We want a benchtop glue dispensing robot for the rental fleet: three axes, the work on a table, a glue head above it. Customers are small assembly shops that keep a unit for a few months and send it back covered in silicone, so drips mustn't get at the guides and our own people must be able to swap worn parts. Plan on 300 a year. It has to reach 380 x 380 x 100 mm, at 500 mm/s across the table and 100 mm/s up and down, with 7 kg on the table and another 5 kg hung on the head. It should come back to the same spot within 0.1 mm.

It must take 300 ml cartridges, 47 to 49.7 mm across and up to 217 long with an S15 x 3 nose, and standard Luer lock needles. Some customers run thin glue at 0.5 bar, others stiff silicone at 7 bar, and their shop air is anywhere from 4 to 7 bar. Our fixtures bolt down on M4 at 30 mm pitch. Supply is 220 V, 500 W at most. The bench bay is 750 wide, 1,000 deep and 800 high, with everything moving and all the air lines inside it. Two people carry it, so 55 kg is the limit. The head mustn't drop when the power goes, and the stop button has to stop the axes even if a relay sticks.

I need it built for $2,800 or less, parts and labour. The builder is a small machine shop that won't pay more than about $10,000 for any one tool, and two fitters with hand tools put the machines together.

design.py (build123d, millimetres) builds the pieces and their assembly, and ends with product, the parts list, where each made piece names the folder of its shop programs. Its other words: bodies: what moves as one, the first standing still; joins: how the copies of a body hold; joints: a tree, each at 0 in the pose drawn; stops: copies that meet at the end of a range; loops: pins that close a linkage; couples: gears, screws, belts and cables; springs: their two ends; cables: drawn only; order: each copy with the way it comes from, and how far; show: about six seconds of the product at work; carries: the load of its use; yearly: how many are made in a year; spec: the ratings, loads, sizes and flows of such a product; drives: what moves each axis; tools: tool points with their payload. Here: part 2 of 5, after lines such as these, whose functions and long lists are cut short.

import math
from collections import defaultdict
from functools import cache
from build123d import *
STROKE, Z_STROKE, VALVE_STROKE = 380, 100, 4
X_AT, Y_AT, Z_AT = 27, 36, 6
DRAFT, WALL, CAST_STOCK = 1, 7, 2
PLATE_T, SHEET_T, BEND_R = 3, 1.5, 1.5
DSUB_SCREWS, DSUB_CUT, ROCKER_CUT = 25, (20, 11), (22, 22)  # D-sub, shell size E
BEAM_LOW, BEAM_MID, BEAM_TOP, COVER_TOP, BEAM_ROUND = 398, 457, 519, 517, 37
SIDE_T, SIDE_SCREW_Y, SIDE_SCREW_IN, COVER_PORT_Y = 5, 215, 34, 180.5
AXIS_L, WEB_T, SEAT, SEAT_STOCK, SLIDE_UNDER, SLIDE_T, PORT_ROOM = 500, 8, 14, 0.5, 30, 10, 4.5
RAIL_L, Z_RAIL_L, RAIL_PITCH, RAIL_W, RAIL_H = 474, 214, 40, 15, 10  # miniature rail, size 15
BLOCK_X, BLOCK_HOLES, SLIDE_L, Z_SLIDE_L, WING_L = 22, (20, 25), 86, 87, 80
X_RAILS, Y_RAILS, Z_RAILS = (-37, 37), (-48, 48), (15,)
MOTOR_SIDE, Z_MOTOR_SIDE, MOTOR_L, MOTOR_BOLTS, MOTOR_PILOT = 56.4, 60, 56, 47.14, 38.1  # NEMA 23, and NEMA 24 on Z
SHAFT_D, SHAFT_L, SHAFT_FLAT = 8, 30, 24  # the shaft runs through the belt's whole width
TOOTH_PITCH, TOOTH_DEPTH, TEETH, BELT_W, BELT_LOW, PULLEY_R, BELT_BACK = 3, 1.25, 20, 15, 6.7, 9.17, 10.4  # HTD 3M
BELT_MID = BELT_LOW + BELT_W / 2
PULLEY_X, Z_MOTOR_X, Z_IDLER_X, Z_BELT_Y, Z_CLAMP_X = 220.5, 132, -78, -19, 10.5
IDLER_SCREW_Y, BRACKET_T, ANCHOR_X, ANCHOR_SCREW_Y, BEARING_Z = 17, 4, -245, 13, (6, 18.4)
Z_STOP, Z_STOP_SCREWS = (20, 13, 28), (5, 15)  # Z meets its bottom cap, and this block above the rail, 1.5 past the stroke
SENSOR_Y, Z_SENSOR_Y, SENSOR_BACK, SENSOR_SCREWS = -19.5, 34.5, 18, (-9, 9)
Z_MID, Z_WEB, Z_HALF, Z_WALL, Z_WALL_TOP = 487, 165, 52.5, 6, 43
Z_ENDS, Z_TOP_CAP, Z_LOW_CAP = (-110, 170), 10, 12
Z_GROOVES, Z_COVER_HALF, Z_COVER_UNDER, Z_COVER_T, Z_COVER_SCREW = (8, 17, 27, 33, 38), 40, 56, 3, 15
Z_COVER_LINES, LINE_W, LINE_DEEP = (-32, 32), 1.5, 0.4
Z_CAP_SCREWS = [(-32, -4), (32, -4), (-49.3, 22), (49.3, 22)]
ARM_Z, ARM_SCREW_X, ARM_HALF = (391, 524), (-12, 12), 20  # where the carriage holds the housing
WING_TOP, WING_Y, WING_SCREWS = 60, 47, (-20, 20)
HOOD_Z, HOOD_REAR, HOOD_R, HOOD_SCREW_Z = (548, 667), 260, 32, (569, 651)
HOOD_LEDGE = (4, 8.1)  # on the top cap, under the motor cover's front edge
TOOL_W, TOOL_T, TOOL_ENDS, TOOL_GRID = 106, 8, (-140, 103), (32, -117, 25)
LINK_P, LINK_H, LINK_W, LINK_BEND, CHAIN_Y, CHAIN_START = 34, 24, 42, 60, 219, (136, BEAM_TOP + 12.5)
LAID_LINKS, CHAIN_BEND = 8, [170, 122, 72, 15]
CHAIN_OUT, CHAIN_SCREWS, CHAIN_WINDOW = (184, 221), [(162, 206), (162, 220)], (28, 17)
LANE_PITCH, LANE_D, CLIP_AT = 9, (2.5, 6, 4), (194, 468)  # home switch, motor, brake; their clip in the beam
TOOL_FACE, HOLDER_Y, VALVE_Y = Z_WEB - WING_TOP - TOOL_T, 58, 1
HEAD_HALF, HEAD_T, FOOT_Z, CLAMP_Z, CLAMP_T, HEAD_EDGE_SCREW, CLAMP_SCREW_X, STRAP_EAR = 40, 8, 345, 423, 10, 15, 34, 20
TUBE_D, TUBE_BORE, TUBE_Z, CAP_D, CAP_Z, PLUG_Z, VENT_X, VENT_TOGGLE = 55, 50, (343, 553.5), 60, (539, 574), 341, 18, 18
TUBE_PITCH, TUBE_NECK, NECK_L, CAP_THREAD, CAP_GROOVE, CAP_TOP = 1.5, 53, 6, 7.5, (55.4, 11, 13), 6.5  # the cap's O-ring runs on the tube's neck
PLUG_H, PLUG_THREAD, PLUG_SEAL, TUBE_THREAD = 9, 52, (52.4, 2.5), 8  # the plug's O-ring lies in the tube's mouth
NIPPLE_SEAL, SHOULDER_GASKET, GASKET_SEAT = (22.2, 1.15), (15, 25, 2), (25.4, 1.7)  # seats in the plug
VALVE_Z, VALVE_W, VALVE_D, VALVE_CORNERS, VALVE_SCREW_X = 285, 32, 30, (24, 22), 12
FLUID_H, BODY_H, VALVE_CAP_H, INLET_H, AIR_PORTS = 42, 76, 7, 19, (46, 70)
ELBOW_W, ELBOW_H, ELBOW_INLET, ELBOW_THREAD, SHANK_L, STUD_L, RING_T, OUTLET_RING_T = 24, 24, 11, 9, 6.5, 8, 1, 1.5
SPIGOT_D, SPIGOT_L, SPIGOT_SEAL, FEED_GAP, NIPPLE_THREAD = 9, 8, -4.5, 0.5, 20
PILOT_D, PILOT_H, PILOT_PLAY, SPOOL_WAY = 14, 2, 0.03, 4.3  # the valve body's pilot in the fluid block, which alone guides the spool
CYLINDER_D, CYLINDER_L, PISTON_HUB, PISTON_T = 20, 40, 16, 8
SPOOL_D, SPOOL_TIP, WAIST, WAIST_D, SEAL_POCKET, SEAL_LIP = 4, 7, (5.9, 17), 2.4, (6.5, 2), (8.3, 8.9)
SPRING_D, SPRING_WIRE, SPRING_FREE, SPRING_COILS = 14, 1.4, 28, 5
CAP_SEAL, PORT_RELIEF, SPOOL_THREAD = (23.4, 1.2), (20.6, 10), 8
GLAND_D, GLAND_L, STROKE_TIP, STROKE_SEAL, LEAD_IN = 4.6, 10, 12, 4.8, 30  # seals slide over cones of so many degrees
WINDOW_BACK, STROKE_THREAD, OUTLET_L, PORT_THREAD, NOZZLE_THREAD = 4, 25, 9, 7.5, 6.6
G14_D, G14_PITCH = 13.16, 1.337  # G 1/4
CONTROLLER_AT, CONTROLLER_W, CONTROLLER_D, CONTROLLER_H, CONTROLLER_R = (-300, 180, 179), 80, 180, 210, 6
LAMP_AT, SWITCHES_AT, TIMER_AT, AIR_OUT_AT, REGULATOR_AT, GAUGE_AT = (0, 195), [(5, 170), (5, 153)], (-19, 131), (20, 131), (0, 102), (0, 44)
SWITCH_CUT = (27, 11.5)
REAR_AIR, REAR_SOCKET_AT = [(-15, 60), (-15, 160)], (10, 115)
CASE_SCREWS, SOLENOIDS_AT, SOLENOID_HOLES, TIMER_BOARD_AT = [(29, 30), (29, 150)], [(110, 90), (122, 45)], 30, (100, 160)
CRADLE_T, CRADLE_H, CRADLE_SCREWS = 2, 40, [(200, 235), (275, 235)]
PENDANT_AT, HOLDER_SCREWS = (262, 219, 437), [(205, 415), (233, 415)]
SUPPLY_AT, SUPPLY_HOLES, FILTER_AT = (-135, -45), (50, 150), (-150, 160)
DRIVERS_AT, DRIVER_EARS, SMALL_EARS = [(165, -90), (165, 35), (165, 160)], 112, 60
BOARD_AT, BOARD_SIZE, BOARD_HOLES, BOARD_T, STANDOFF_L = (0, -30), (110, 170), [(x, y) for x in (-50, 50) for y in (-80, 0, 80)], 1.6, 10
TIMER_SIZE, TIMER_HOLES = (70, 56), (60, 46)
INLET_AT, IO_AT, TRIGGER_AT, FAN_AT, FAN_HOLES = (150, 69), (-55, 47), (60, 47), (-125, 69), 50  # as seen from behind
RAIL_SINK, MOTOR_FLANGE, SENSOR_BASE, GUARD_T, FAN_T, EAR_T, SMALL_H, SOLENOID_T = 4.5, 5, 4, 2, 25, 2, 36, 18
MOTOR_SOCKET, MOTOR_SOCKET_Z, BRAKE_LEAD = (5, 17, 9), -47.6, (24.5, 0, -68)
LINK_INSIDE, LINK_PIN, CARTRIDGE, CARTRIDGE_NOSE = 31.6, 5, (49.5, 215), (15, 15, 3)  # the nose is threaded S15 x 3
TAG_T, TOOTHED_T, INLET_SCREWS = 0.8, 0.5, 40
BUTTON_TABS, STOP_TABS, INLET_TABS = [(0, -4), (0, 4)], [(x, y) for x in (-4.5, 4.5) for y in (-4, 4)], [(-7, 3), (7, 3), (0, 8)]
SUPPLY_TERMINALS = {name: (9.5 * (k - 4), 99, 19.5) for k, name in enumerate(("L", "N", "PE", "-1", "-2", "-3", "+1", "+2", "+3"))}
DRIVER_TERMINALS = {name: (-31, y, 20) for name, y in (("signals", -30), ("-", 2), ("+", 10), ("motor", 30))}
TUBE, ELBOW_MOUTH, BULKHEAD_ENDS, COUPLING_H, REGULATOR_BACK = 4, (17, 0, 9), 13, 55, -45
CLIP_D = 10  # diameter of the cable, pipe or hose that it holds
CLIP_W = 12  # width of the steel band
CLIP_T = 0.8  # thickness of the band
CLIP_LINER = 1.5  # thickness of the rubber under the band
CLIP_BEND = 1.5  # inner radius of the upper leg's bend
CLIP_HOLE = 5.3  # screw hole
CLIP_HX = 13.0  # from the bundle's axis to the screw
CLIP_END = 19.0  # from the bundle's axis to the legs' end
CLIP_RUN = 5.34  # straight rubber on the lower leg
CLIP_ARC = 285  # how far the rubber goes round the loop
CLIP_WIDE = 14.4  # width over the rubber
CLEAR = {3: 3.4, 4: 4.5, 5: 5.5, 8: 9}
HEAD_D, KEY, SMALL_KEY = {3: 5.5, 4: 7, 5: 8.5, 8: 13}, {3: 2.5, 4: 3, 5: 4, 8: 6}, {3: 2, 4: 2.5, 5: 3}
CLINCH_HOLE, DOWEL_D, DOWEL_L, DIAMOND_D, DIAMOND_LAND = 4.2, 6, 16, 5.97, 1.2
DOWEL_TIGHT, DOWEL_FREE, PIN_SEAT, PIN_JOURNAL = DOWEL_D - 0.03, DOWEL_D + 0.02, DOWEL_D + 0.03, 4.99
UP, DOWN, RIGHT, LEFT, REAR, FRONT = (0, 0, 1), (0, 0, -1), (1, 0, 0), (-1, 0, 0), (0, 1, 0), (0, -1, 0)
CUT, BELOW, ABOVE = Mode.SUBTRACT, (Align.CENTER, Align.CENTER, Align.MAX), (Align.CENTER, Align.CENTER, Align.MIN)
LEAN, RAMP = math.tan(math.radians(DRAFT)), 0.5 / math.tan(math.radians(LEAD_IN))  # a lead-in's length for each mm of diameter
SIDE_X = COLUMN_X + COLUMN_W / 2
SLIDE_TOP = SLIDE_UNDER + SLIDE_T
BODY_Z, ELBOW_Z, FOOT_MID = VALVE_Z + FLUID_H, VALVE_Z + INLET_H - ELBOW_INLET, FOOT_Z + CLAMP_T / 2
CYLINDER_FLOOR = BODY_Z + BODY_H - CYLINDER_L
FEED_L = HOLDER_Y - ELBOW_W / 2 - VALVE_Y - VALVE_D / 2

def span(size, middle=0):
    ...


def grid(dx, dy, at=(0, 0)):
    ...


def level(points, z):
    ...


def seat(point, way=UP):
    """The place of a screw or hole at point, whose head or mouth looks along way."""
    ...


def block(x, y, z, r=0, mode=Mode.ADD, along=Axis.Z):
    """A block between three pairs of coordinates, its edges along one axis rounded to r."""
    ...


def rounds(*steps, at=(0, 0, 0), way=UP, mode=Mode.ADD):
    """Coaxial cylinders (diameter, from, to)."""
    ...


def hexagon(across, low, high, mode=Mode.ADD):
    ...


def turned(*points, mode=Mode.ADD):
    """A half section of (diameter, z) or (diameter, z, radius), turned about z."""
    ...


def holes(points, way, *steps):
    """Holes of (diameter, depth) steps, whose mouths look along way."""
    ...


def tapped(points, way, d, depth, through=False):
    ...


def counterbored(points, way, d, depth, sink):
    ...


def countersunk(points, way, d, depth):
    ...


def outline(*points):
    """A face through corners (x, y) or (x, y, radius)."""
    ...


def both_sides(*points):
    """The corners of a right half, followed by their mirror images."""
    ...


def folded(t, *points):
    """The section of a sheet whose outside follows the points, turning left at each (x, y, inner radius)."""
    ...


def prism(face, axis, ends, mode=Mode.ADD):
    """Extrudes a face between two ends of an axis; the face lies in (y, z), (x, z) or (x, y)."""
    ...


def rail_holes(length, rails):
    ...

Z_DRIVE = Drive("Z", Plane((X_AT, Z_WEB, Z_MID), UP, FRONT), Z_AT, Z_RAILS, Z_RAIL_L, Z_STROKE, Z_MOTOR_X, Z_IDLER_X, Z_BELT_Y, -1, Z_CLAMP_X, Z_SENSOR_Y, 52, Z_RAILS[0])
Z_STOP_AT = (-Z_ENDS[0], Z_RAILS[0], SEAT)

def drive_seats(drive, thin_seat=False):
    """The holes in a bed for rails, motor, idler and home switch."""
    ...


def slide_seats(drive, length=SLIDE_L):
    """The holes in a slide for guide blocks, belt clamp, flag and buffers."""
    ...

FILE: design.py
# Z unit, in its drive's coordinates: x up, y to the left, z forward


def z_housing_section(stock=0):
    ribs = [p for z in Z_GROOVES for p in ((Z_HALF, z - 1.2), (Z_HALF - 0.8, z - 0.6), (Z_HALF - 0.8, z + 0.6), (Z_HALF, z + 1.2))]
    side, rail = [(Z_HALF, -WEB_T, 0.5), *ribs, (Z_HALF, Z_WALL_TOP, 0.5), (Z_HALF - Z_WALL, Z_WALL_TOP, 0.5), (Z_HALF - Z_WALL, 0, 0.5)], Z_RAILS[0]
    edge = rail + RAIL_W / 2 - stock
    ridge = [(25, 0, 0.5), (25, SEAT + 1.5), (edge, SEAT + 1.5), (edge, SEAT + stock), (rail - RAIL_W / 2, SEAT + stock), (rail - RAIL_W / 2, 0)]
    return outline(*side, *ridge, *[(-p[0], *p[1:]) for p in side[::-1]])


def make_z_housing():
    with BuildPart() as housing:
        prism(z_housing_section(), "x", Z_ENDS)
        drive_seats(Z_DRIVE)
        tapped([(Z_STOP_AT[0] + x, *Z_STOP_AT[1:]) for x in Z_STOP_SCREWS], UP, 4, 10)
        for z in ARM_Z:
            tapped([(z - Z_MID, ARM_SCREW_X[0], -WEB_T)], DOWN, 5, WEB_T, through=True)
            tapped([(z - Z_MID, ARM_SCREW_X[1], -WEB_T)], DOWN, 5, 9)
            holes([(z - Z_MID, 0, -WEB_T)], DOWN, (DOWEL_FREE, WEB_T))
        for s, end in zip((-1, 1), Z_ENDS):
            tapped([(end, *p) for p in Z_CAP_SCREWS], (s, 0, 0), 3, 8)
            tapped([(z - Z_MID, s * Z_HALF, -WEB_T / 2) for z in HOOD_SCREW_Z], (0, s, 0), 3, 6)
    return housing.part


def make_z_stop():
    """Takes the slider's upper buffer. The origin lies under the face that it meets."""
    length, width, height = Z_STOP
    with BuildPart() as stop:
        block((0, length), span(width), (0, height), 1)
        holes([(x, 0, height) for x in Z_STOP_SCREWS], UP, (CLEAR[4], height))
    return stop.part


def z_cap(t, s):
    """The origin lies on the face that meets the housing."""
    back = -WEB_T - HOOD_LEDGE[0] * (s > 0)
    with BuildPart() as cap:
        prism(outline(*both_sides((Z_HALF, back, 1), (Z_HALF, Z_WALL_TOP, 1), (Z_COVER_HALF, Z_WALL_TOP, 3.5), (Z_COVER_HALF, Z_COVER_UNDER))), "x", sorted((0, s * t)))
        counterbored([(s * t, *p) for p in Z_CAP_SCREWS[:2]], (s, 0, 0), 3, t, t - 6)
        holes([(s * t, *p) for p in Z_CAP_SCREWS[2:]], (s, 0, 0), (CLEAR[3], t))
        tapped([(s * t / 2, y, Z_COVER_UNDER) for y in span(2 * Z_COVER_SCREW)], UP, 3, 7)
        if s < 0:  # anchors the belt's tension screw
            counterbored([(-t, Z_BELT_Y, BELT_MID)], LEFT, 4, t, 6)
        else:
            block((HOOD_LEDGE[1], t), span(2 * Z_HALF), (back, -WEB_T), mode=CUT)
    return cap.part


def make_z_top_cap():
    return z_cap(Z_TOP_CAP, 1)


def make_z_bottom_cap():
    return z_cap(Z_LOW_CAP, -1)


Z_COVER_SCREWS = [(x, y) for x in (Z_ENDS[0] - Z_LOW_CAP / 2, Z_ENDS[1] + Z_TOP_CAP / 2) for y in span(2 * Z_COVER_SCREW)]


def make_z_cover():
    with BuildPart() as cover:
        block((Z_ENDS[0] - Z_LOW_CAP, Z_ENDS[1] + Z_TOP_CAP), span(2 * Z_COVER_HALF), (0, Z_COVER_T), 1)
        for y in Z_COVER_LINES:
            block(span(400), span(LINE_W, y), (Z_COVER_T - LINE_DEEP, Z_COVER_T), mode=CUT)
        countersunk(level(Z_COVER_SCREWS, Z_COVER_T), UP, 3, Z_COVER_T)
    return cover.part


def make_z_slider():
    inner, neck = Z_COVER_HALF + 1, Z_HALF - Z_WALL - 1
    with BuildPart() as slider:
        prism(outline(*both_sides((neck, SLIDE_UNDER), (neck, Z_WALL_TOP + 1), (Z_HALF, Z_WALL_TOP + 1), (Z_HALF, WING_TOP), (inner, WING_TOP), (inner, SLIDE_TOP))), "x", span(WING_L))
        block(span(Z_SLIDE_L), span(2 * neck), (SLIDE_UNDER, SLIDE_TOP))  # holds the buffers out past the guide blocks
        slide_seats(Z_DRIVE, Z_SLIDE_L)
        tapped([(x, y, WING_TOP) for x in WING_SCREWS for y in span(2 * WING_Y)], UP, 5, 11)
    return slider.part


def make_tool_plate():
    """The origin faces the slider's middle; the rows of holes set the plate's height in steps of 20."""
    (low, top), half, (grid_y, first, step) = TOOL_ENDS, TOOL_W / 2, TOOL_GRID
    with BuildPart() as plate:
        block((low, top), (-half, half), (0, TOOL_T))
        chamfer(plate.edges().filter_by(Axis.Z), 4)
        counterbored([(WING_SCREWS[0] + 20 * k, y, TOOL_T) for k in range(6) for y in span(2 * WING_Y)], UP, 5, TOOL_T, 5.2)
        tapped([(first + step * k, y, TOOL_T) for k in range(6) for y in span(2 * grid_y)], UP, 4, TOOL_T, through=True)
    return plate.part


def chain_pins(headings):
    pins = [CHAIN_START]
    for a in headings:
        pins.append((pins[-1][0] + LINK_P * math.cos(math.radians(a)), pins[-1][1] + LINK_P * math.sin(math.radians(a))))
    return pins


def chain_headings(rolled=0):
    """Each link's heading, when the bend has rolled so many links to the left."""
    return [180] * (LAID_LINKS + rolled) + CHAIN_BEND + [0] * (3 - rolled)


PINS = chain_pins(chain_headings())
CHAIN_END = (PINS[-1][0] - X_AT, PINS[-1][1] - Z_MID)
HOOD_HALF, BRACKET_SHEET, BRACKET_SCREW_Z = Z_HALF + SHEET_T, 2, (76, 94)


def make_motor_cover():
    """One blank: top and bottom are rolled, the sides folded. Origin: the housing's back, at mid-stroke."""
    (low, top), deep, zone = (z - Z_MID for z in HOOD_Z), HOOD_REAR - Z_WEB - WEB_T, BEND_R + SHEET_T
    flat = (low + HOOD_R, top - HOOD_R)
    with BuildPart() as cover:
        prism(folded(SHEET_T, (0.3, low), (deep, low, HOOD_R - SHEET_T), (deep, top, HOOD_R - SHEET_T), (0.3, top)), "x", span(2 * Z_HALF - 0.4))
        for s in (-1, 1):
            block((s * (HOOD_HALF - zone), s * HOOD_HALF), (deep - zone, deep), flat, mode=CUT)
        prism(folded(SHEET_T, (HOOD_HALF, deep - 10), (HOOD_HALF, deep, BEND_R), (-HOOD_HALF, deep, BEND_R), (-HOOD_HALF, deep - 10)), "z", (flat[0] + 2, flat[1] - 2))
        with BuildSketch(mode=Mode.PRIVATE) as wing:
            add(outline((0, low, 1), (deep, low, HOOD_R), (deep, top, HOOD_R), (0, top, 1)))
            with Locations((deep - zone, (low + top) / 2)):
                Rectangle(10, top - low, align=(Align.MIN, Align.CENTER), mode=CUT)
            with Locations(*[(0, z - Z_MID) for z in HOOD_SCREW_Z]):
                SlotOverall(17, 9)
        for s in (-1, 1):
            prism(wing.face(), "x", sorted((s * Z_HALF, s * HOOD_HALF)))
            holes([(s * HOOD_HALF, -WEB_T / 2, z - Z_MID) for z in HOOD_SCREW_Z], (s, 0, 0), (CLEAR[3], SHEET_T))
        middle = CHAIN_Y - Z_WEB - WEB_T
        block((-HOOD_HALF, -Z_HALF), span(CHAIN_WINDOW[0], middle), span(CHAIN_WINDOW[1], CHAIN_END[1]), 4, CUT, Axis.X)
        holes([(-HOOD_HALF, middle, z) for z in BRACKET_SCREW_Z], LEFT, (CLINCH_HOLE, SHEET_T))
    return cover.part


def make_chain_bracket():
    """The origin lies on the motor cover's side, in line with the chain."""
    t, half, (x, z) = BRACKET_SHEET, LINK_W / 2 + 0.2, CHAIN_END
    with BuildPart() as bracket:
        prism(folded(t, (-24, -half - t), (0, -half - t, t), (0, half + t, t), (-24, half + t)), "z", (65, z + 14))
        prism(outline((-30, 60), (-12, 60), (-12, z - 18, 2), (-30, z - 18)), "y", span(60), CUT)
        block((-t, 0), span(CHAIN_WINDOW[0]), span(CHAIN_WINDOW[1], z), 4, CUT, Axis.X)
        holes([(0, 0, h) for h in BRACKET_SCREW_Z], RIGHT, (CLEAR[3], t))
        for s in (-1, 1):
            holes([(x + HOOD_HALF, s * (half + t), z)], (0, s, 0), (LINK_PIN, t))
    return bracket.part


# Dispensing head; the plates have their origin on the holder's axis

HEAD_BACK = TOOL_FACE - HOLDER_Y
HEAD_SCREWS = [(x, Z_MID + Z_AT + TOOL_GRID[1] + TOOL_GRID[2] * k) for x in span(2 * TOOL_GRID[0]) for k in (0, 1)]
EDGE_SCREWS = [(x, HEAD_BACK - HEAD_T / 2) for x in span(2 * HEAD_EDGE_SCREW)]


def make_head_plate():
    low = FOOT_Z + CLAMP_T
    with BuildPart() as plate:
        block(span(2 * HEAD_HALF), (HEAD_BACK - HEAD_T, HEAD_BACK), (0, CLAMP_Z - low))
        counterbored([(x, HEAD_BACK - HEAD_T, z - low) for x, z in HEAD_SCREWS], FRONT, 4, HEAD_T, 4.2)
        tapped(level(EDGE_SCREWS, 0), DOWN, 4, 9)
        tapped(level(EDGE_SCREWS, CLAMP_Z - low), UP, 4, 9)
    return plate.part


def make_foot_plate():
    front = VALVE_Y + VALVE_D / 2 - HOLDER_Y
    with BuildPart() as plate:
        prism(outline(*both_sides((18, front), (HEAD_HALF, -10, 6), (HEAD_HALF, HEAD_BACK))), "z", (0, CLAMP_T))
        holes([(0, 0, CLAMP_T)], UP, (TUBE_D + 0.3, CLAMP_T))
        holes(level(EDGE_SCREWS, CLAMP_T), UP, (CLEAR[4], CLAMP_T))
        tapped([(x, front, CLAMP_T / 2) for x in span(2 * VALVE_SCREW_X)], FRONT, 3, 10)
        tapped([(-HEAD_HALF, y, CLAMP_T / 2) for y in (34, 22, -3)], LEFT, 3, 6)
    return plate.part


def make_clamp_saddle():
    with BuildPart() as saddle:
        block(span(2 * HEAD_HALF), (0.75, HEAD_BACK), (0, CLAMP_T), 1)
        rounds((TUBE_D, 0, CLAMP_T), mode=CUT)
        holes(level(EDGE_SCREWS, CLAMP_T), UP, (CLEAR[4], CLAMP_T))
        tapped([(x, 0.75, CLAMP_T / 2) for x in span(2 * CLAMP_SCREW_X)], FRONT, 5, 14)
    return saddle.part


def make_clamp_strap():
    with BuildPart() as strap:
        with BuildSketch() as plan:
            Circle(TUBE_D / 2 + 7)
            RectangleRounded(2 * HEAD_HALF, 2 * STRAP_EAR, 1)
            fillet([v for v in plan.vertices() if abs(v.Y + STRAP_EAR) < 0.01 and abs(v.X) < CLAMP_SCREW_X], 3.2)
            Circle(TUBE_D / 2, mode=CUT)
            with Locations((0, -0.75)):
                Rectangle(100, 50, align=(Align.CENTER, Align.MIN), mode=CUT)
        extrude(amount=CLAMP_T)
        holes([(x, -STRAP_EAR, CLAMP_T / 2) for x in span(2 * CLAMP_SCREW_X)], FRONT, (CLEAR[5], STRAP_EAR))
    return strap.part


TUBE_L, CAP_H, PLUG_FLANGE, CAP_SEAT = TUBE_Z[1] - TUBE_Z[0], CAP_Z[1] - CAP_Z[0], TUBE_Z[0] - PLUG_Z, TUBE_Z[1] - CAP_Z[0]
CAP_CEILING = CAP_H - CAP_TOP


def make_holder_tube():
    """Holds the pressure, which stands all round the cartridge; cartridges of 47 to 49.7 across stand 11 proud of it. M52 x 1 inside for the plug; M55 x 1.5 outside for the cap."""
    (mouth, deep), neck = PLUG_SEAL, TUBE_L - NECK_L
    with BuildPart() as tube:
        turned((mouth + 0.6, 0), (TUBE_D, 0), (TUBE_D, neck - 1), (TUBE_NECK, neck), (TUBE_NECK, TUBE_L - RAMP), (TUBE_NECK - 1, TUBE_L), (TUBE_BORE + 0.8, TUBE_L), (TUBE_BORE, TUBE_L - 0.8 * RAMP),
               (TUBE_BORE, TUBE_THREAD + 3), (PLUG_THREAD + 0.2, TUBE_THREAD + 3), (PLUG_THREAD + 0.2, TUBE_THREAD), (PLUG_THREAD, TUBE_THREAD), (PLUG_THREAD, deep), (mouth, deep), (mouth, 0.6 * RAMP))
    return tube.part


def make_holder_cap():
    """Stops on the tube's end. Its seal lets go while the thread still holds. Cartridges to 217 long fit under it."""
    (groove, low, high), bore, room = CAP_GROOVE, TUBE_NECK + 0.15, TUBE_BORE + 0.5
    with BuildPart() as cap:
        turned((TUBE_D, 0), (CAP_D - 1, 0), (CAP_D, 0.5), (CAP_D, CAP_H - 2), (CAP_D - 4, CAP_H), (G14_D, CAP_H), (G14_D, CAP_CEILING), (room, CAP_CEILING), (room, CAP_SEAT), (bore, CAP_SEAT),
               (bore, high), (groove, high), (groove, low), (bore, low), (bore, low - 1), (groove, low - 1), (groove, CAP_THREAD), (TUBE_D, CAP_THREAD))
        tapped([(VENT_X, 0, CAP_H)], UP, 5, CAP_TOP, through=True)
    return cap.part


def make_holder_plug():
    """M20 x 1 for the nipple. The cartridge's shoulder seals on the gasket in its top, however its nose is cut."""
    (seal, seal_deep), (gasket, gasket_deep), groove = NIPPLE_SEAL, GASKET_SEAT, PLUG_FLANGE + PLUG_SEAL[1]
    with BuildPart() as plug:
        turned((seal, 0), (TUBE_D - 1, 0), (TUBE_D, 0.5), (TUBE_D, PLUG_FLANGE), (TUBE_BORE, PLUG_FLANGE), (TUBE_BORE, groove), (PLUG_THREAD, groove), (PLUG_THREAD, PLUG_H - 0.7), (PLUG_THREAD - 1.4, PLUG_H),
               (gasket, PLUG_H), (gasket, PLUG_H - gasket_deep), (NIPPLE_THREAD, PLUG_H - gasket_deep), (NIPPLE_THREAD, seal_deep), (seal, seal_deep))
    return plug.part


def shank(d, pitch, z, s, length=SHANK_L):
    """The half section of a threaded end that starts at a shoulder, with its relief and chamfer."""
    root = d - 1.5 * pitch
    return [(root, z), (root, z + s * 1.5 * pitch), (d, z + s * 1.5 * pitch), (d, z + s * (length - 0.7 * pitch)), (d - 1.4 * pitch, z + s * length)]


NIPPLE_L, NIPPLE_NECK, NIPPLE_AF = PLUG_Z - ELBOW_Z - ELBOW_H - RING_T, 9, 25  # the hexagon covers its O-ring
NIPPLE_TOP, NOSE_D, NOSE_PITCH = NIPPLE_L + SHANK_L, CARTRIDGE_NOSE[0], CARTRIDGE_NOSE[2]
NOSE_END, NOSE_FLOOR = NIPPLE_TOP - 14, NIPPLE_TOP - 19


def make_feed_nipple():
    """The cartridge's nose screws into it: S15 x 3, cut to any length from 9 to 16."""
    with BuildPart() as nipple:
        turned((0, -STUD_L), *shank(10, 1, 0, -1, STUD_L)[::-1], (13.5, 0), (13.5, NIPPLE_L), *shank(NIPPLE_THREAD, 1, NIPPLE_L, 1), (0, NIPPLE_TOP))
        hexagon(NIPPLE_AF, NIPPLE_NECK, NIPPLE_L)
        rounds((5, -STUD_L, NIPPLE_TOP), (NOSE_D - NOSE_PITCH, NOSE_FLOOR, NIPPLE_TOP), (NOSE_D, NOSE_END, NIPPLE_TOP), mode=CUT)
        with Locations((0, 0, NIPPLE_TOP)):
            Cone(NOSE_D / 2, NOSE_D / 2 + 0.3, 0.3, align=BELOW, mode=CUT)
    return nipple.part


def make_feed_elbow():
    with BuildPart() as elbow:
        block(span(ELBOW_W - 4), span(ELBOW_W), (0, ELBOW_H))
        chamfer(elbow.edges().filter_by(Axis.Z).group_by(Axis.Y)[-1], 5)
        holes([(0, 0, ELBOW_H)], UP, (10, ELBOW_THREAD), (9, 15))
        holes([(0, -ELBOW_W / 2, ELBOW_INLET)], FRONT, (10, ELBOW_THREAD), (9, 11))
    return elbow.part


def make_feed_tube():
    """Screwed into the elbow; the valve slides onto its spigot. The origin lies on the valve's back."""
    d, (low, high), shoulder = SPIGOT_D - 0.05, span(2, SPIGOT_SEAL), FEED_L - RING_T
    with BuildPart() as tube:
        turned((0, -SPIGOT_L), (d - 1, -SPIGOT_L), (d, 0.5 - SPIGOT_L), (d, low), (6.6, low), (6.6, high), (d, high), (d, shoulder), *shank(10, 1, shoulder, 1, STUD_L), (0, shoulder + STUD_L))
        hexagon(14, FEED_GAP, shoulder)
        rounds((4, -SPIGOT_L, shoulder + STUD_L), mode=CUT)
    return tube.part


def valve_block(height):
    block(span(VALVE_W), span(VALVE_D), (0, height), 1)


def make_fluid_block():
    d, deep = SEAL_POCKET
    with BuildPart() as fluid:
        valve_block(FLUID_H)
        holes([(0, 0, 0)], DOWN, (12, PORT_THREAD), (11, 9), (d, 9 + deep), (SPOOL_D + 0.1, FLUID_H))  # M12 x 1 for the outlet, and the lower seal
        holes([(0, 0, FLUID_H)], UP, (PILOT_D, PILOT_H + 0.1), (d, PILOT_H + deep))
        holes([(0, VALVE_D / 2, INLET_H)], REAR, (SPIGOT_D, SPIGOT_L + 1), (3.5, VALVE_D / 2))
        with Locations(seat((0, VALVE_D / 2, INLET_H), REAR)):
            Cone(SPIGOT_D / 2, SPIGOT_D / 2 + 0.45, 0.45, align=BELOW, mode=CUT)
        counterbored(level(grid(*VALVE_CORNERS), 0), DOWN, 3, FLUID_H, 13)
    return fluid.part


def make_valve_body():
    with BuildPart() as body:
        valve_block(BODY_H)
        turned((0, -PILOT_H), (PILOT_D - PILOT_PLAY - 0.6, -PILOT_H), (PILOT_D - PILOT_PLAY, 0.3 - PILOT_H), (PILOT_D - PILOT_PLAY, 0), (0, 0))
        holes([(0, 0, BODY_H)], UP, CAP_SEAL, PORT_RELIEF, (CYLINDER_D, CYLINDER_L), (SPOOL_WAY, BODY_H + PILOT_H))  # the relief lets the piston's seal past the upper port
        with Locations((0, 0, BODY_H - PORT_RELIEF[1])):
            Cone(CYLINDER_D / 2, CYLINDER_D / 2 + 0.25, 0.5 * RAMP, align=BELOW, mode=CUT)
        block(span(19), (-VALVE_D / 2, WINDOW_BACK), (3, 19), 3.2, CUT, Axis.Y)  # shows a leaking seal
        counterbored([(x, -VALVE_D / 2, FOOT_MID - BODY_Z) for x in span(2 * VALVE_SCREW_X)], FRONT, 3, VALVE_D, 3.2)
        tapped([(0, -VALVE_D / 2, z) for z in AIR_PORTS], FRONT, 5, 6, through=True)
        tapped(level(grid(*VALVE_CORNERS), BODY_H), UP, 3, 8)
        tapped(level(grid(*VALVE_CORNERS), 0), DOWN, 3, 8)
    return body.part


def make_valve_cap():
    with BuildPart() as cap:
        valve_block(VALVE_CAP_H)
        counterbored(level(grid(*VALVE_CORNERS), VALVE_CAP_H), UP, 3, VALVE_CAP_H, 3.2)
        rounds((12, -GLAND_L, 0))  # the stroke screw's seal runs in this gland
        tapped([(0, 0, VALVE_CAP_H)], UP, 6, VALVE_CAP_H + 1.5)
        rounds((GLAND_D, -GLAND_L, 0), mode=CUT)
    return cap.part

def make_piston():
    d, top = CYLINDER_D - 0.2, PISTON_HUB + PISTON_T  # it floats on its seal
    low, high = span(2.6, PISTON_HUB + PISTON_T / 2)
    with BuildPart() as piston:
        turned((0, 0), (8, 0), (8, PISTON_HUB), (d - 1, PISTON_HUB), (d, PISTON_HUB + 0.5), (d, low), (16.6, low), (16.6, high), (d, high), (d, top - 0.5), (d - 1, top), (0, top))
        tapped([(0, 0, 0)], DOWN, 3, SPOOL_THREAD)
    return piston.part


SPOOL_L = CYLINDER_FLOOR + VALVE_STROKE - VALVE_Z - SPOOL_TIP


def make_spool(stock=0):
    """Its waist opens the way through the lower seal; its tip sucks glue back as it rises. Stock is left for grinding."""
    (low, high), d = WAIST, SPOOL_D + 2 * stock
    cone = (d - WAIST_D) * RAMP
    with BuildPart() as spool:
        turned((0, 0), (3.3, 0), (d, (d - 3.3) * RAMP), (d, low - cone), (WAIST_D, low), (WAIST_D, high), (d, high + cone), (d, SPOOL_L),
               (2.3, SPOOL_L), (2.3, SPOOL_L + 1.1), (3, SPOOL_L + 1.1), (3, SPOOL_L + 6.1), (2.2, SPOOL_L + 6.5), (0, SPOOL_L + 6.5))
    return spool.part


def make_valve_spring():
    with BuildPart() as spring:
        turned((SPRING_D - 2 * SPRING_WIRE, 0), (SPRING_D, 0), (SPRING_D, PISTON_HUB + VALVE_STROKE), (SPRING_D - 2 * SPRING_WIRE, PISTON_HUB + VALVE_STROKE))
    return spring.part


def make_stroke_screw():
    """M6; its sealed tip stops the piston, and sets the suck-back by 1 mm either way."""
    d, (low, high) = GLAND_D - 0.05, span(1.3, STROKE_SEAL)
    with BuildPart() as screw:
        turned((0, 0), (d - 0.6, 0), (d, 0.3), (d, low), (3, low), (3, high), (d, high), (d, STROKE_TIP), (6, STROKE_TIP + 0.7), (6, STROKE_THREAD),
               (4.6, STROKE_THREAD), (4.6, STROKE_THREAD + 2), (9, STROKE_THREAD + 2), (10, STROKE_THREAD + 2.5), (10, 50), (8, 51), (0, 51))
    return screw.part


def make_outlet():
    """The origin lies on the fluid block; the lip at its end holds the lower seal."""
    under, end = SEAL_LIP
    with BuildPart() as outlet:
        turned((0, end), (10.4, end), (10.4, SHANK_L), *shank(12, 1, -OUTLET_RING_T, 1, STUD_L)[-2::-1], (14, -OUTLET_RING_T), (14, -OUTLET_L), (0, -OUTLET_L))
        hexagon(18, -OUTLET_RING_T - 4, -OUTLET_RING_T)
        holes([(0, 0, -OUTLET_L)], DOWN, (8, NOZZLE_THREAD), (7, 8.5), (5.5, OUTLET_L + under), (SPOOL_D + 0.2, OUTLET_L + end))  # M8 x 1
    return outlet.part


# Air controller; the origin is its front's lower middle

CASE_HALF = CONTROLLER_W / 2
TIMER_SCREWS = grid(*TIMER_HOLES, TIMER_BOARD_AT)
SOLENOID_SCREWS = [(y, z) for middle, z in SOLENOIDS_AT for y in span(SOLENOID_HOLES, middle)]


def make_controller_chassis():
    t, gap, zone = SHEET_T, SHEET_T + 0.3, SHEET_T + BEND_R
    low, top, left = gap + zone, CONTROLLER_H - gap - zone, gap - CASE_HALF
    with BuildPart() as chassis:
        prism(folded(t, (CASE_HALF - 10, 0), (CASE_HALF, 0, BEND_R), (CASE_HALF, CONTROLLER_D, BEND_R), (CASE_HALF - 10, CONTROLLER_D)), "z", (low + 1.5, top - 1.5))
        prism(folded(t, (CASE_HALF - 18, t), (CASE_HALF, t, BEND_R), (CASE_HALF, CONTROLLER_H - t, BEND_R), (CASE_HALF - 18, CONTROLLER_H - t)), "y", (zone + 1.5, CONTROLLER_D - zone - 1.5))
        for y in (0, CONTROLLER_D - t):
            prism(outline((left, gap, CONTROLLER_R), (CASE_HALF - zone, gap, 1), (CASE_HALF - zone, CONTROLLER_H - gap, 1), (left, CONTROLLER_H - gap, CONTROLLER_R)), "y", (y, y + t))
        for (x, z), d in ((LAMP_AT, 6.2), (TIMER_AT, 7.2), (AIR_OUT_AT, 12.2), (REGULATOR_AT, 30.5), (GAUGE_AT, 40.5)):
            holes([(x, 0, z)], FRONT, (d, t))
        for x, z in SWITCHES_AT:
            block(span(SWITCH_CUT[0], x), (0, t), span(SWITCH_CUT[1], z), mode=CUT)
        holes([(x, CONTROLLER_D, z) for x, z in REAR_AIR], REAR, (12.2, t))
        holes([(REAR_SOCKET_AT[0], CONTROLLER_D, REAR_SOCKET_AT[1])], REAR, (16.2, t))
        holes([(CASE_HALF, *p) for p in TIMER_SCREWS], RIGHT, (CLINCH_HOLE, t))
        holes([(CASE_HALF, *p) for p in SOLENOID_SCREWS], RIGHT, (CLEAR[3], t))
        holes(level(CASE_SCREWS, CONTROLLER_H), UP, (CLINCH_HOLE, CONTROLLER_H))
    return chassis.part


def make_controller_cover():
    with BuildPart() as cover:
        prism(folded(SHEET_T, (CASE_HALF, CONTROLLER_H), (-CASE_HALF, CONTROLLER_H, CONTROLLER_R), (-CASE_HALF, 0, CONTROLLER_R), (CASE_HALF, 0)), "y", (0, CONTROLLER_D))
        holes(level(CASE_SCREWS, CONTROLLER_H), UP, (CLEAR[3], CONTROLLER_H))
    return cover.part


def make_cradle():
    t, zone, (x, y, z) = CRADLE_T, 2 * CRADLE_T, CONTROLLER_AT
    left, right, front, rear = -CASE_HALF - 0.5 - t, -SIDE_X - SIDE_T - x, -zone, CONTROLLER_D + zone
    with BuildPart() as cradle:
        prism(folded(t, (left, CRADLE_H), (left, -t, CONTROLLER_R), (right, -t, t), (right, CRADLE_H + 26)), "y", (t, CONTROLLER_D - t))
        prism(folded(t, (front, 10), (front, -t, t), (rear, -t, t), (rear, 10)), "x", (left + CONTROLLER_R + t + t, right - zone - t))
        for end in (front, rear - t):
            prism(outline((left, t, 4), (right, t, 1), (right, CRADLE_H, 2), (left, CRADLE_H, 2)), "y", (end, end + t))
        block(span(52), (front, 0), (GAUGE_AT[1] - 26, 100), 25.9, CUT, Axis.Y)  # clears the gauge
        holes(level(CASE_SCREWS, 0), UP, (CLEAR[3], t))  # the cover's lower screws pass through, and hold the controller down
        holes([(right, a - y, b - z) for a, b in CRADLE_SCREWS], RIGHT, (CLEAR[4], t))
    return cradle.part


def make_pendant_holder():
    """A fork on the right side cover; the origin is the middle of the pendant's back, on the fork."""
    t, zone, (x, y, z) = SHEET_T, SHEET_T + BEND_R, PENDANT_AT
    back, tip, half, notch = SIDE_X + SIDE_T - x, 36.5, 47, 34
    with BuildPart() as holder:
        prism(folded(t, (tip - 10, 0), (back, 0, BEND_R), (back, -32)), "y", span(2 * (half - zone - 1.5)))
        prism(folded(t, (0, -t), (tip, -t, BEND_R), (tip, 12)), "y", span(2 * (half - zone - 1.5)))
        prism(folded(t, (half, -8), (half, 0, BEND_R), (-half, 0, BEND_R), (-half, -8)), "x", (back + zone + 1.5, 24))
        for side in (-half, half - t):  # gussets
            prism(outline((back + 1, -zone), (back + 1, -27, 1), (24, -8), (24, -zone)), "y", (side, side + t))
        block((-0.5, 60), span(2 * notch), (-t, 20), 2, CUT)
        holes([(back, a - y, b - z) for a, b in HOLDER_SCREWS], LEFT, (CLEAR[4], t))
    return holder.part


def circuit_board(size, screw_holes):
    with BuildPart() as board:
        block(span(size[0]), span(size[1]), (0, BOARD_T), 2)
        holes(level(screw_holes, BOARD_T), UP, (3.2, BOARD_T))
    return board.part


def make_motion_board():
    return circuit_board(BOARD_SIZE, BOARD_HOLES)


def make_timer_board():
    return circuit_board(TIMER_SIZE, grid(*TIMER_HOLES))


# Bought parts: fasteners


def screw_shank(d, length):
    tip = min(0.12 * d, 0.6)
    return [(0, -length), (d - 2 * tip, -length), (d, tip - length)]


@cache
def make_cap_screw(d, length):
    with BuildPart() as screw:
        turned(*screw_shank(d, length), (d, 0), (HEAD_D[d], 0), (HEAD_D[d], 0.9 * d), (0.9 * HEAD_D[d], d), (0, d))
        hexagon(KEY[d], 0.45 * d, d, CUT)
    return screw.part


@cache
def make_button_screw(d, length):
    with BuildPart() as screw:
        turned(*screw_shank(d, length), (d, 0), (1.9 * d, 0), (1.9 * d, 0.08 * d), (1.4 * d, 0.55 * d, 0.5 * d), (0, 0.55 * d))
        hexagon(SMALL_KEY[d], 0.2 * d, d, CUT)
    return screw.part


@cache
def make_countersunk_screw(d, length):
    with BuildPart() as screw:
        turned(*screw_shank(d, length), (d, -0.62 * d), (2.24 * d, 0), (0, 0))
        hexagon(SMALL_KEY[d], -0.44 * d, 0, CUT)
    return screw.part


@cache
def make_set_screw():
    with BuildPart() as screw:
        turned(*screw_shank(4, 4), (4, 0), (0, 0))
        hexagon(2, -1.6, 0, CUT)
    return screw.part


@cache
def make_nut(d, across, t):
    bevel = min(0.058 * across, t / 4)
    with BuildPart() as nut:
        hexagon(across, 0, t)
        turned((d, 0), (across, 0), (1.2 * across, bevel), (1.2 * across, t - bevel), (across, t), (d, t), mode=Mode.INTERSECT)
    return nut.part


@cache
def make_ring(bore, outside, height):
    """A bearing's ring, a bush, a gasket or a standoff."""
    with BuildPart() as ring:
        turned((bore, 0), (outside, 0), (outside, height), (bore, height))
    return ring.part


@cache
def make_o_ring(bore, cord):
    with BuildPart() as ring:
        Torus((bore + cord) / 2, cord / 2)
    return ring.part


@cache
def make_dowel():
    with BuildPart() as dowel:
        rounds((DOWEL_D, 0, DOWEL_L))
        chamfer(dowel.edges().filter_by(GeomType.CIRCLE), 0.6)
    return dowel.part


def make_diamond_pin():
    """Its head bears only toward y, so it sets a piece square whose holes are up to 0.12 too far apart or too close."""
    land, r = DIAMOND_LAND / 2, DOWEL_D / 2
    with BuildPart() as pin:
        rounds((DOWEL_D, 0, WALL), (DIAMOND_D, WALL, DOWEL_L))
        chamfer(pin.edges().group_by(Axis.Z)[0] + pin.edges().group_by(Axis.Z)[-1], 0.6)
        for s in (-1, 1):
            prism(outline((s * land, r - 0.07), (s * (r - 0.7), 0), (s * land, 0.07 - r), (s * DOWEL_D, -r), (s * DOWEL_D, r)), "z", (WALL, DOWEL_L), CUT)
    return pin.part


@cache
def make_e_clip():
    with BuildPart() as clip:
        rounds((9, 0, 0.7))
        rounds((4, 0, 0.7), mode=CUT)
        block((0, 5), span(3.4), (0, 0.7), mode=CUT)
    return clip.part


@cache
def make_buffer_rubber(d, tip, height, *stud):
    """A foot or an end stop; its plate lies on z = 0."""
    with BuildPart() as rubber:
        turned((0, -height), (tip, -height, 0.05 * d), (d, 0), (d - 2, 0), (d - 2, -0.1 * height), (0, -0.1 * height))
    return rubber.part


@cache
def make_buffer_stud(d, tip, height, thread_d, length):
    with BuildPart() as stud:
        turned((0, -0.1 * height), (d - 2, -0.1 * height), (d - 2, 0), (thread_d, 0), (thread_d, length - 0.1 * thread_d), (0.8 * thread_d, length), (0, length))
    return stud.part


@cache
def make_lock_nut(d, across, t, height):
    """With a nylon insert."""
    with BuildPart() as nut:
        add(make_nut(d, across, t))
        turned((d, t), (0.94 * across, t), (0.8 * across, height), (d, height))
    return nut.part


@cache
def make_clinch_nut():
    with BuildPart() as nut:
        turned((3, -0.9), (CLINCH_HOLE, -0.9), (CLINCH_HOLE, 0), (6.3, 0), (6.3, 1.5), (3, 1.5))
    return nut.part


@cache
def make_clip_band():
    r, b = CLIP_D / 2 + CLIP_LINER + CLIP_T / 2, CLIP_BEND + CLIP_T / 2  # to the middle of the band: the loop, the upper leg's bend
    zl, zu = r + CLIP_T / 2, 1.5 * CLIP_T + 0.2
    fall = math.asin((zl - zu - b) / (r + b))
    xb = (r + b) * math.cos(fall)
    deg = math.degrees(fall)
    with BuildPart() as band:
        with BuildLine(Plane.XZ) as path:
            Line((CLIP_END, CLIP_T / 2), (0, CLIP_T / 2))
            CenterArc((0, zl), r, -90, -270 - deg)
            CenterArc((xb, zu + b), b, 180 - deg, 90 + deg)
            Line((xb, zu), (CLIP_END, zu))
        with BuildSketch(Plane(origin=(CLIP_END, 0, CLIP_T / 2), x_dir=(0, 1, 0), z_dir=(-1, 0, 0))):
            Rectangle(CLIP_W, CLIP_T)
        sweep(path=path.line)
        with Locations((CLIP_HX, 0)):
            Cylinder(CLIP_HOLE / 2, 10, mode=Mode.SUBTRACT)
        fillet(band.edges().filter_by(Axis.Z).group_by(Axis.X)[-1], 0.4 * CLIP_W)  # the legs' rounded ends
    return band.part


@cache
def make_clip_liner():
    r = CLIP_D / 2 + CLIP_LINER  # the band's inside
    zl = r + CLIP_T
    with BuildPart() as liner:
        with BuildSketch(Plane.YZ) as channel:  # a channel that grips the band's edges
            with Locations((0, (CLIP_T + CLIP_LINER - 0.8) / 2)):
                Rectangle(CLIP_WIDE, CLIP_T + CLIP_LINER + 0.8)
            with Locations((0, CLIP_T / 2)):
                Rectangle(CLIP_W + 0.1, CLIP_T + 0.1, mode=Mode.SUBTRACT)
            with Locations((0, -0.5)):
                Rectangle(CLIP_W - 4, 1.2, mode=Mode.SUBTRACT)
        extrude(amount=CLIP_RUN)
        revolve(channel.sketch, axis=Axis((0, 0, zl), (0, 1, 0)), revolution_arc=CLIP_ARC)
        split(bisect_by=Plane.XY)  # the screw presses the lips flat on the face below
    return liner.part


# Bought parts: drives


def rail_section(play=0):
    w, waist = RAIL_W / 2 + play, 6.3 + play
    return outline(*both_sides((w, -play), (w, 4.5), (waist, 5.8), (waist, 6.8), (w, 8), (w, 9.5 + play), (w - 0.5, RAIL_H + play)))


@cache
def make_rail(length):
    with BuildPart() as rail:
        prism(rail_section(), "x", span(length))
        holes(level(rail_holes(length, (0,)), RAIL_H), UP, (3.5, RAIL_H), (6, RAIL_SINK))
    return rail.part


@cache
def make_guide_block():
    top = SLIDE_UNDER - SEAT
    with BuildPart() as guide:
        block(span(26.7), span(32), (4, top))
        block(span(42.1), span(31), (4, top - 0.6))  # end caps with wipers
        prism(rail_section(0.15), "x", span(43), CUT)
        holes(level(grid(*BLOCK_HOLES), top), UP, (3, 4))
    return guide.part


@cache
def make_stepper_stator(side, brake=False):
    """The flange lies on z = 0; the keyed socket looks toward x."""
    with BuildPart() as stator:
        block(span(side), span(side), (-MOTOR_L, 0))
        chamfer(stator.edges().filter_by(Axis.Z), 4)
        for x, y in grid(MOTOR_BOLTS + 10.4, MOTOR_BOLTS + 10.4):
            block(span(20, x), span(20, y), (-MOTOR_L, -MOTOR_FLANGE), 4.7, CUT)
        holes(level(grid(MOTOR_BOLTS, MOTOR_BOLTS), 0), UP, (5.1, MOTOR_FLANGE))
        rounds((MOTOR_PILOT, 0, 1.6))
        block((side / 2, side / 2 + MOTOR_SOCKET[0]), span(MOTOR_SOCKET[1]), span(MOTOR_SOCKET[2], MOTOR_SOCKET_Z))
        if brake:
            rounds((45, -MOTOR_L - 27, -MOTOR_L))
            rounds((5, 0, 3), at=(BRAKE_LEAD[0] - 3, 0, BRAKE_LEAD[2]), way=RIGHT)
        rounds((38.6, -43.2, -12.8), (SHAFT_D + 0.1, -52, 2), mode=CUT)
    return stator.part


@cache
def make_stepper_rotor():
    with BuildPart() as rotor:
        turned((0, -51), (SHAFT_D, -51), (SHAFT_D, -43), (38, -43), (38, -13), (SHAFT_D, -13), (SHAFT_D, SHAFT_L - 0.5), (SHAFT_D - 1, SHAFT_L), (0, SHAFT_L))
        block((SHAFT_D / 2 - 0.5, SHAFT_D), span(SHAFT_D), (SHAFT_L - SHAFT_FLAT, SHAFT_L), mode=CUT)
    return rotor.part


def toothed_wheel():
    low, high = span(BELT_W + 1, BELT_MID)
    with BuildSketch() as teeth:
        Circle(PULLEY_R)
        with PolarLocations(PULLEY_R - 0.28, TEETH):
            Circle(1, mode=CUT)
    extrude(Plane.XY.offset(low) * teeth.face(), high - low)
    rounds((24, low - 1.2, low), (24, high, high + 1.2))


@cache
def make_pulley():
    with BuildPart() as pulley:
        toothed_wheel()
        rounds((16, -5, 5))
        rounds((SHAFT_D, -5, 24), mode=CUT)
        for way in (RIGHT, REAR):
            rounds((4, 0, 9), way=way, mode=CUT)
    return pulley.part


@cache
def make_idler():
    with BuildPart() as idler:
        toothed_wheel()
        rounds((10.99, 0, BEARING_Z[0] + 5), (9.6, 0, 24), (10.99, BEARING_Z[1], 24), mode=CUT)  # 0.01 tight on the bearings
    return idler.part


@cache
def make_belt(centres):
    """The origin lies on the idler's axis."""
    land, tooth = PULLEY_R + 0.03, PULLEY_R - 0.24
    with BuildPart() as belt:
        with BuildSketch(Plane.XY.offset(BELT_LOW)):
            with Locations((centres / 2, 0)):
                SlotCenterToCenter(centres, 2 * BELT_BACK)
                SlotCenterToCenter(centres, 2 * land, mode=CUT)
                with GridLocations(TOOTH_PITCH, 2 * tooth, round(centres / TOOTH_PITCH) + 1, 2):
                    Circle(0.87)
            for x, first in ((0, 90), (centres, -90)):
                with Locations((x, 0)), PolarLocations(tooth, TEETH // 2 - 1, first + 360 / TEETH, 180 - 360 / TEETH):
                    Circle(0.87)
        extrude(amount=BELT_W)
    return belt.part


@cache
def make_home_switch():
    with BuildPart() as switch:
        block(span(26), span(13), (0, SENSOR_BASE), 2)
        block(span(7), span(13), (SENSOR_BASE, 17))
        block(span(7), span(5), (8, 17), mode=CUT)
        holes([(x, 0, SENSOR_BASE) for x in SENSOR_SCREWS], UP, (3.2, SENSOR_BASE))
    return switch.part


# Bought parts: drag chain; x runs from a link's pins to its eyes


def link_cheeks(inner):
    """Two side plates, round about the pins or about the eyes."""
    r, half = LINK_H / 2, LINK_W / 2
    for s in (-1, 1):
        if inner:
            prism(outline((-r, -r, r - 0.1), (LINK_P - r - 0.3, -r), (LINK_P - r - 0.3, r), (-r, r, r - 0.1)), "y", sorted((s * LINK_INSIDE / 2, s * (half - 2.7))))
            prism(outline((r + 0.3, -r), (LINK_P - r - 0.3, -r), (LINK_P - r - 0.3, r), (r + 0.3, r)), "y", sorted((s * LINK_INSIDE / 2, s * half)))
            rounds((LINK_PIN, LINK_INSIDE / 2, half - 0.2), way=(0, s, 0))
        else:
            prism(outline((r + 0.3, -r), (LINK_P + r, -r, r - 0.1), (LINK_P + r, r, r - 0.1), (r + 0.3, r)), "y", sorted((s * (half - 2.5), s * half)))
            holes([(LINK_P, s * half, 0)], (0, s, 0), (LINK_PIN + 0.2, 2.5))


@cache
def make_chain_link():
    with BuildPart() as link:
        link_cheeks(True)
        link_cheeks(False)
        for s in (-1, 1):
            block((9, LINK_P - 9), span(LINK_INSIDE), (s * (LINK_H / 2 - 2.5), s * LINK_H / 2))
    return link.part


def make_chain_hood():
    """The chain's fixed end, which covers the cables' way out of the beam. The origin lies one link pitch behind the first pins."""
    floor, r = BEAM_TOP - CHAIN_START[1], LINK_H / 2
    with BuildPart() as hood:
        link_cheeks(False)
        prism(outline((LINK_P - r - 0.3, floor), (LINK_P - r - 0.3, r), (8, r), (-22, 6, 30), (-36, floor + 5), (-36, floor)), "y", span(LINK_W))
        prism(outline((LINK_P, floor + 2.5), (LINK_P, r - 2), (8, r - 2), (-21, 4, 28), (-33, floor + 5), (-33, floor), (1, floor), (1, floor + 2.5)), "y", span(LINK_INSIDE + 3), CUT)
        for x, y in CHAIN_SCREWS:
            holes([(CHAIN_START[0] + LINK_P - x, CHAIN_Y - y, r)], UP, (CLEAR[3], r - floor), (6.2, r - floor - 2.5))
    return hood.part


@cache
def make_chain_pin():
    with BuildPart() as pin:
        turned(*screw_shank(LINK_PIN + 0.04, 10), (LINK_PIN + 0.04, 0), (8.8, 0), (8.8, 0.8), (6, 3, 3), (0, 3))
    return pin.part


def make_window_grommet():
    """Fills the window in the chain bracket and the motor cover, and grips each cable; it is slit to go round them."""
    (w, h), ends = CHAIN_WINDOW, (-BRACKET_SHEET, SHEET_T)
    with BuildPart() as grommet:
        block(ends, span(w), span(h), 4, along=Axis.X)
        for end in ((ends[0] - 0.8, ends[0]), (ends[1], ends[1] + 0.8)):
            block(end, span(w + 2), span(h + 2), 5, along=Axis.X)
        for k, d in enumerate(LANE_D):
            rounds((d, -5, 5), at=(0, LANE_PITCH * (k - 1), 0), way=RIGHT, mode=CUT)
    return grommet.part


# Bought parts: controls; z = 0 is the panel's outside


def tabs(points, z, length=8):
    for x, y in points:
        block(span(4.8, x), span(0.8, y), (z - length, z))


@cache
def make_button_body():
    with BuildPart() as body:
        turned((0, -24), (17, -24), (17, -14), (19, -14), (19, 0), (22, 0), (22, 0.8), (19.6, 2), (15.2, 2), (15.2, -4), (0, -4))
        tabs(BUTTON_TABS, -24, 6)
    return body.part


@cache
def make_button_cap():
    with BuildPart() as cap:
        turned((0, -2), (15, -2), (15, 2, 0.5), (0, 2))
    return cap.part


def make_stop_body():
    with BuildPart() as body:
        turned((0, -32), (20, -32), (20, -14), (22, -14), (22, GUARD_T), (28, GUARD_T), (28, 8), (18.1, 8), (18.1, -6), (0, -6))
        tabs(STOP_TABS, -32)
    return body.part


def make_stop_head():
    with BuildPart() as head:
        turned((0, -2), (18, -2), (18, 12), (32, 12), (32, 21, 3), (18, 24.5, 20), (0, 24.5))
        with Locations((0, 0, 12)), PolarLocations(17.2, 12):
            Cylinder(2, 12, align=ABOVE, mode=CUT)
    return head.part


def make_stop_guard():
    with BuildPart() as guard:
        turned((22.3, 0), (58, 0), (58, GUARD_T, 1), (43, GUARD_T, 2), (41, 23, 0.9), (37, 23, 0.9), (37, GUARD_T), (22.3, GUARD_T))
        prism(outline(*both_sides((13, 7, 5), (18, 24))), "x", span(60), CUT)  # open at the sides for two fingers
    return guard.part


@cache
def make_rocker_body(rim, cut, panel):
    """Snaps in behind the panel with a barb on each side."""
    with BuildPart() as body:
        block(span(rim[0]), span(rim[1]), (0, 2), 1)
        block(span(cut[0] - 0.1), span(cut[1] - 0.1), (-16, 0), 1.6)
        for s in (-1, 1):
            prism(outline((s * (cut[0] / 2 - 1), -panel), (s * (cut[0] / 2 + 0.4), -panel), (s * (cut[0] / 2 - 1), -panel - 8)), "y", span(5))
            block((s * (cut[0] / 2 - 2), s * (cut[0] / 2 - 1.1)), span(7), (-panel - 7, 0), mode=CUT)
        block(span(cut[0] - 5.8), span(cut[1] - 2.8), (-5, 2), mode=CUT)
        tabs(rocker_tabs(cut), -16)
    return body.part


def make_switch_boot():
    """Stretched by 6 % over the mains rocker's back; it covers the tabs and their receptacles, and opens toward the wires."""
    w, h = ROCKER_CUT
    with BuildPart() as boot:
        block(span(w + 2.6), span(h + 2.6), (-36, -11.5), 2.9)
        block(span(w - 1.3), span(h - 1.3), (-36, -11.5), 1, CUT)
    return boot.part


def rocker_tabs(cut):
    return grid(12, 11) if cut == ROCKER_CUT else [(-6, 0), (6, 0)]


@cache
def make_rocker(cut):
    half = cut[0] / 2 - 3
    with BuildPart() as rocker:
        prism(outline((-half, 2.2), (-half + 1, -3), (half - 1, -3), (half, 6), (0, 3.2, 20)), "y", span(cut[1] - 3))
    return rocker.part


@cache
def make_d_sub():
    with BuildPart() as socket:
        block(span(31), span(12.5), (0, 1), 1.5)
        block(span(DSUB_CUT[0] - 1), span(DSUB_CUT[1] - 0.6), (-9, 0), 1.6)
        prism(outline(*both_sides((7, -4, 2.2), (8.4, 4, 2.2))), "z", (1, 7))
        holes([((k - 4) * 1.37, 1.42 * (-1) ** k, 7) for k in range(9)], UP, (1.1, 5))
        holes([(x, 0, 1) for x in span(DSUB_SCREWS)], UP, (3.1, 1))
    return socket.part


@cache
def make_jack_screw():
    with BuildPart() as screw:
        hexagon(4.75, 0, 5)
        rounds((3, -5, 0))
        holes([(0, 0, 5)], UP, (2.3, 4))
    return screw.part


def make_mains_inlet():
    with BuildPart() as inlet:
        prism(outline(*both_sides((15.5, -18, 3), (25, -3, 4), (25, 3, 4), (15.5, 18, 3))), "z", (0, 3))
        block(span(27.3), span(31.8), (-24, 0), 2)
        prism(outline(*both_sides((12.2, -3.2, 1), (12.2, 8.5), (7.5, 13.2))), "z", (-14, 3), CUT)
        block(span(24), span(8, -10.2), (3, 3.6), 1)  # fuse drawer
        for x, y in INLET_TABS:
            block(span(2, x), span(4, y), (-14, 1))
        tabs(INLET_TABS, -24)
        countersunk([(x, 0, 3) for x in span(INLET_SCREWS)], UP, 3, 3)
    return inlet.part


@cache
def make_round_socket():
    with BuildPart() as socket:
        turned((0, -13), (10, -13), (10, -9), (16, -9), (16, -4), (19, -4), (19, -SHEET_T), (16, -SHEET_T), (16, 10), (13.2, 10), (13.2, 0), (0, 0))
    return socket.part


@cache
def make_round_plug():
    with BuildPart() as plug:
        turned((0, 2), (13, 2), (13, 10), (16, 10), (16, 4), (18.5, 4), (18.5, 14), (15, 14), (15, 28), (10, 32), (10, 38), (0, 38))
    return plug.part


def make_fan_frame():
    with BuildPart() as frame:
        block(span(60), span(60), (0, FAN_T), 4)
        rounds((57, 0, FAN_T), mode=CUT)
        rounds((31, 0, 3))
        with PolarLocations(22, 3):
            Box(15, 3.8, 3, align=ABOVE)
        holes(level(grid(FAN_HOLES, FAN_HOLES), FAN_T), UP, (4.3, FAN_T))
    return frame.part


def make_fan_rotor():
    with BuildPart() as rotor:
        rounds((31, 3.2, FAN_T - 0.5))
        for k in range(7):
            with Locations(Rot(0, 0, 360 * k / 7) * Pos(19, 0, 14) * Rot(50, 0, 0)):
                Box(14.6, 22, 1)
    return rotor.part


# Bought parts: electrics on the bottom plate


def make_power_supply():
    with BuildPart() as supply:
        block(span(115), (-107.5, 90.5), (0, 30))
        block(span(115), span(215), (0, 1.5))
        with BuildSketch(Plane.XY.offset(30)):  # vents, and the grille of its own fan
            with Locations((0, 30)), GridLocations(8, 1, 12, 1):
                SlotOverall(100, 4, rotation=90)
            with Locations((0, -68)):
                for r in (30, 23, 16):
                    Circle(r)
                    Circle(r - 4, mode=CUT)
        extrude(amount=-1, mode=CUT)
        holes(level(grid(*SUPPLY_HOLES), 0), DOWN, (4, 4))
    return supply.part


def make_supply_terminals():
    with BuildPart() as strip:
        block(span(87), (90.5, 105.5), (1.5, 17))
        for x, y, z in SUPPLY_TERMINALS.values():
            rounds((6.6, 17, z), at=(x, y, 0))
            block(span(1.5, x + 4.75), (90.5, 105.5), (1.5, 25))
    return strip.part


def ears(pitch, width, way):
    """A base plate that stands out at both ends, with two holes."""
    ends = [(a, 0) for a in span(pitch)] if way == "x" else [(0, a) for a in span(pitch)]
    block(*(span(pitch + 9), span(width))[::1 if way == "x" else -1], (0, EAR_T), 2)
    holes(level(ends, EAR_T), UP, (3.5, EAR_T))


@cache
def make_stepper_driver():
    with BuildPart() as driver:
        ears(DRIVER_EARS, 75.5, "y")
        block((-25, 37.7), span(102), (EAR_T, 34), 2)
        block((-37, -25), span(90), (EAR_T, DRIVER_TERMINALS["motor"][2]))
        for k in range(6):  # fins
            block(span(4, -15 + 9 * k), span(102), (28, 34), mode=CUT)
    return driver.part


def make_mains_filter():
    with BuildPart() as box:
        ears(SMALL_EARS, 44, "x")
        block(span(48), span(44), (EAR_T, SMALL_H - 8), 2)
        tabs(grid(30, 30), SMALL_H)
    return box.part


@cache
def make_ring_terminal():
    with BuildPart() as terminal:
        rounds((8, 0, TAG_T))
        block((0, 9), span(4), (0, TAG_T))
        rounds((4.4, 8, 18), at=(0, 0, 2.2), way=RIGHT)
        holes([(0, 0, TAG_T)], UP, (4.3, TAG_T))
    return terminal.part


# Bought parts: air


@cache
def make_air_elbow():
    """The tube goes in from x."""
    with BuildPart() as elbow:
        turned((0, -4), (5, -4), (5, 0), (7, 0), (7, 3), (10, 3), (10, 14, 4.9), (0, 14))
        hexagon(8, 0, 3)
        rounds((10, 0, ELBOW_MOUTH[0] - 2), (8, 0, ELBOW_MOUTH[0]), at=(0, 0, ELBOW_MOUTH[2]), way=RIGHT)
        holes([ELBOW_MOUTH], RIGHT, (TUBE + 0.1, 12), (2.5, ELBOW_MOUTH[0] + 1))
        holes([(0, 0, -4)], DOWN, (2.5, ELBOW_MOUTH[2] + 4))
    return elbow.part


@cache
def make_bulkhead():
    with BuildPart() as union:
        hexagon(14, 0, 4)
        rounds((12, -BULKHEAD_ENDS, 0), (10.5, 4, BULKHEAD_ENDS))
        rounds((TUBE + 0.1, -BULKHEAD_ENDS, BULKHEAD_ENDS), mode=CUT)
    return union.part
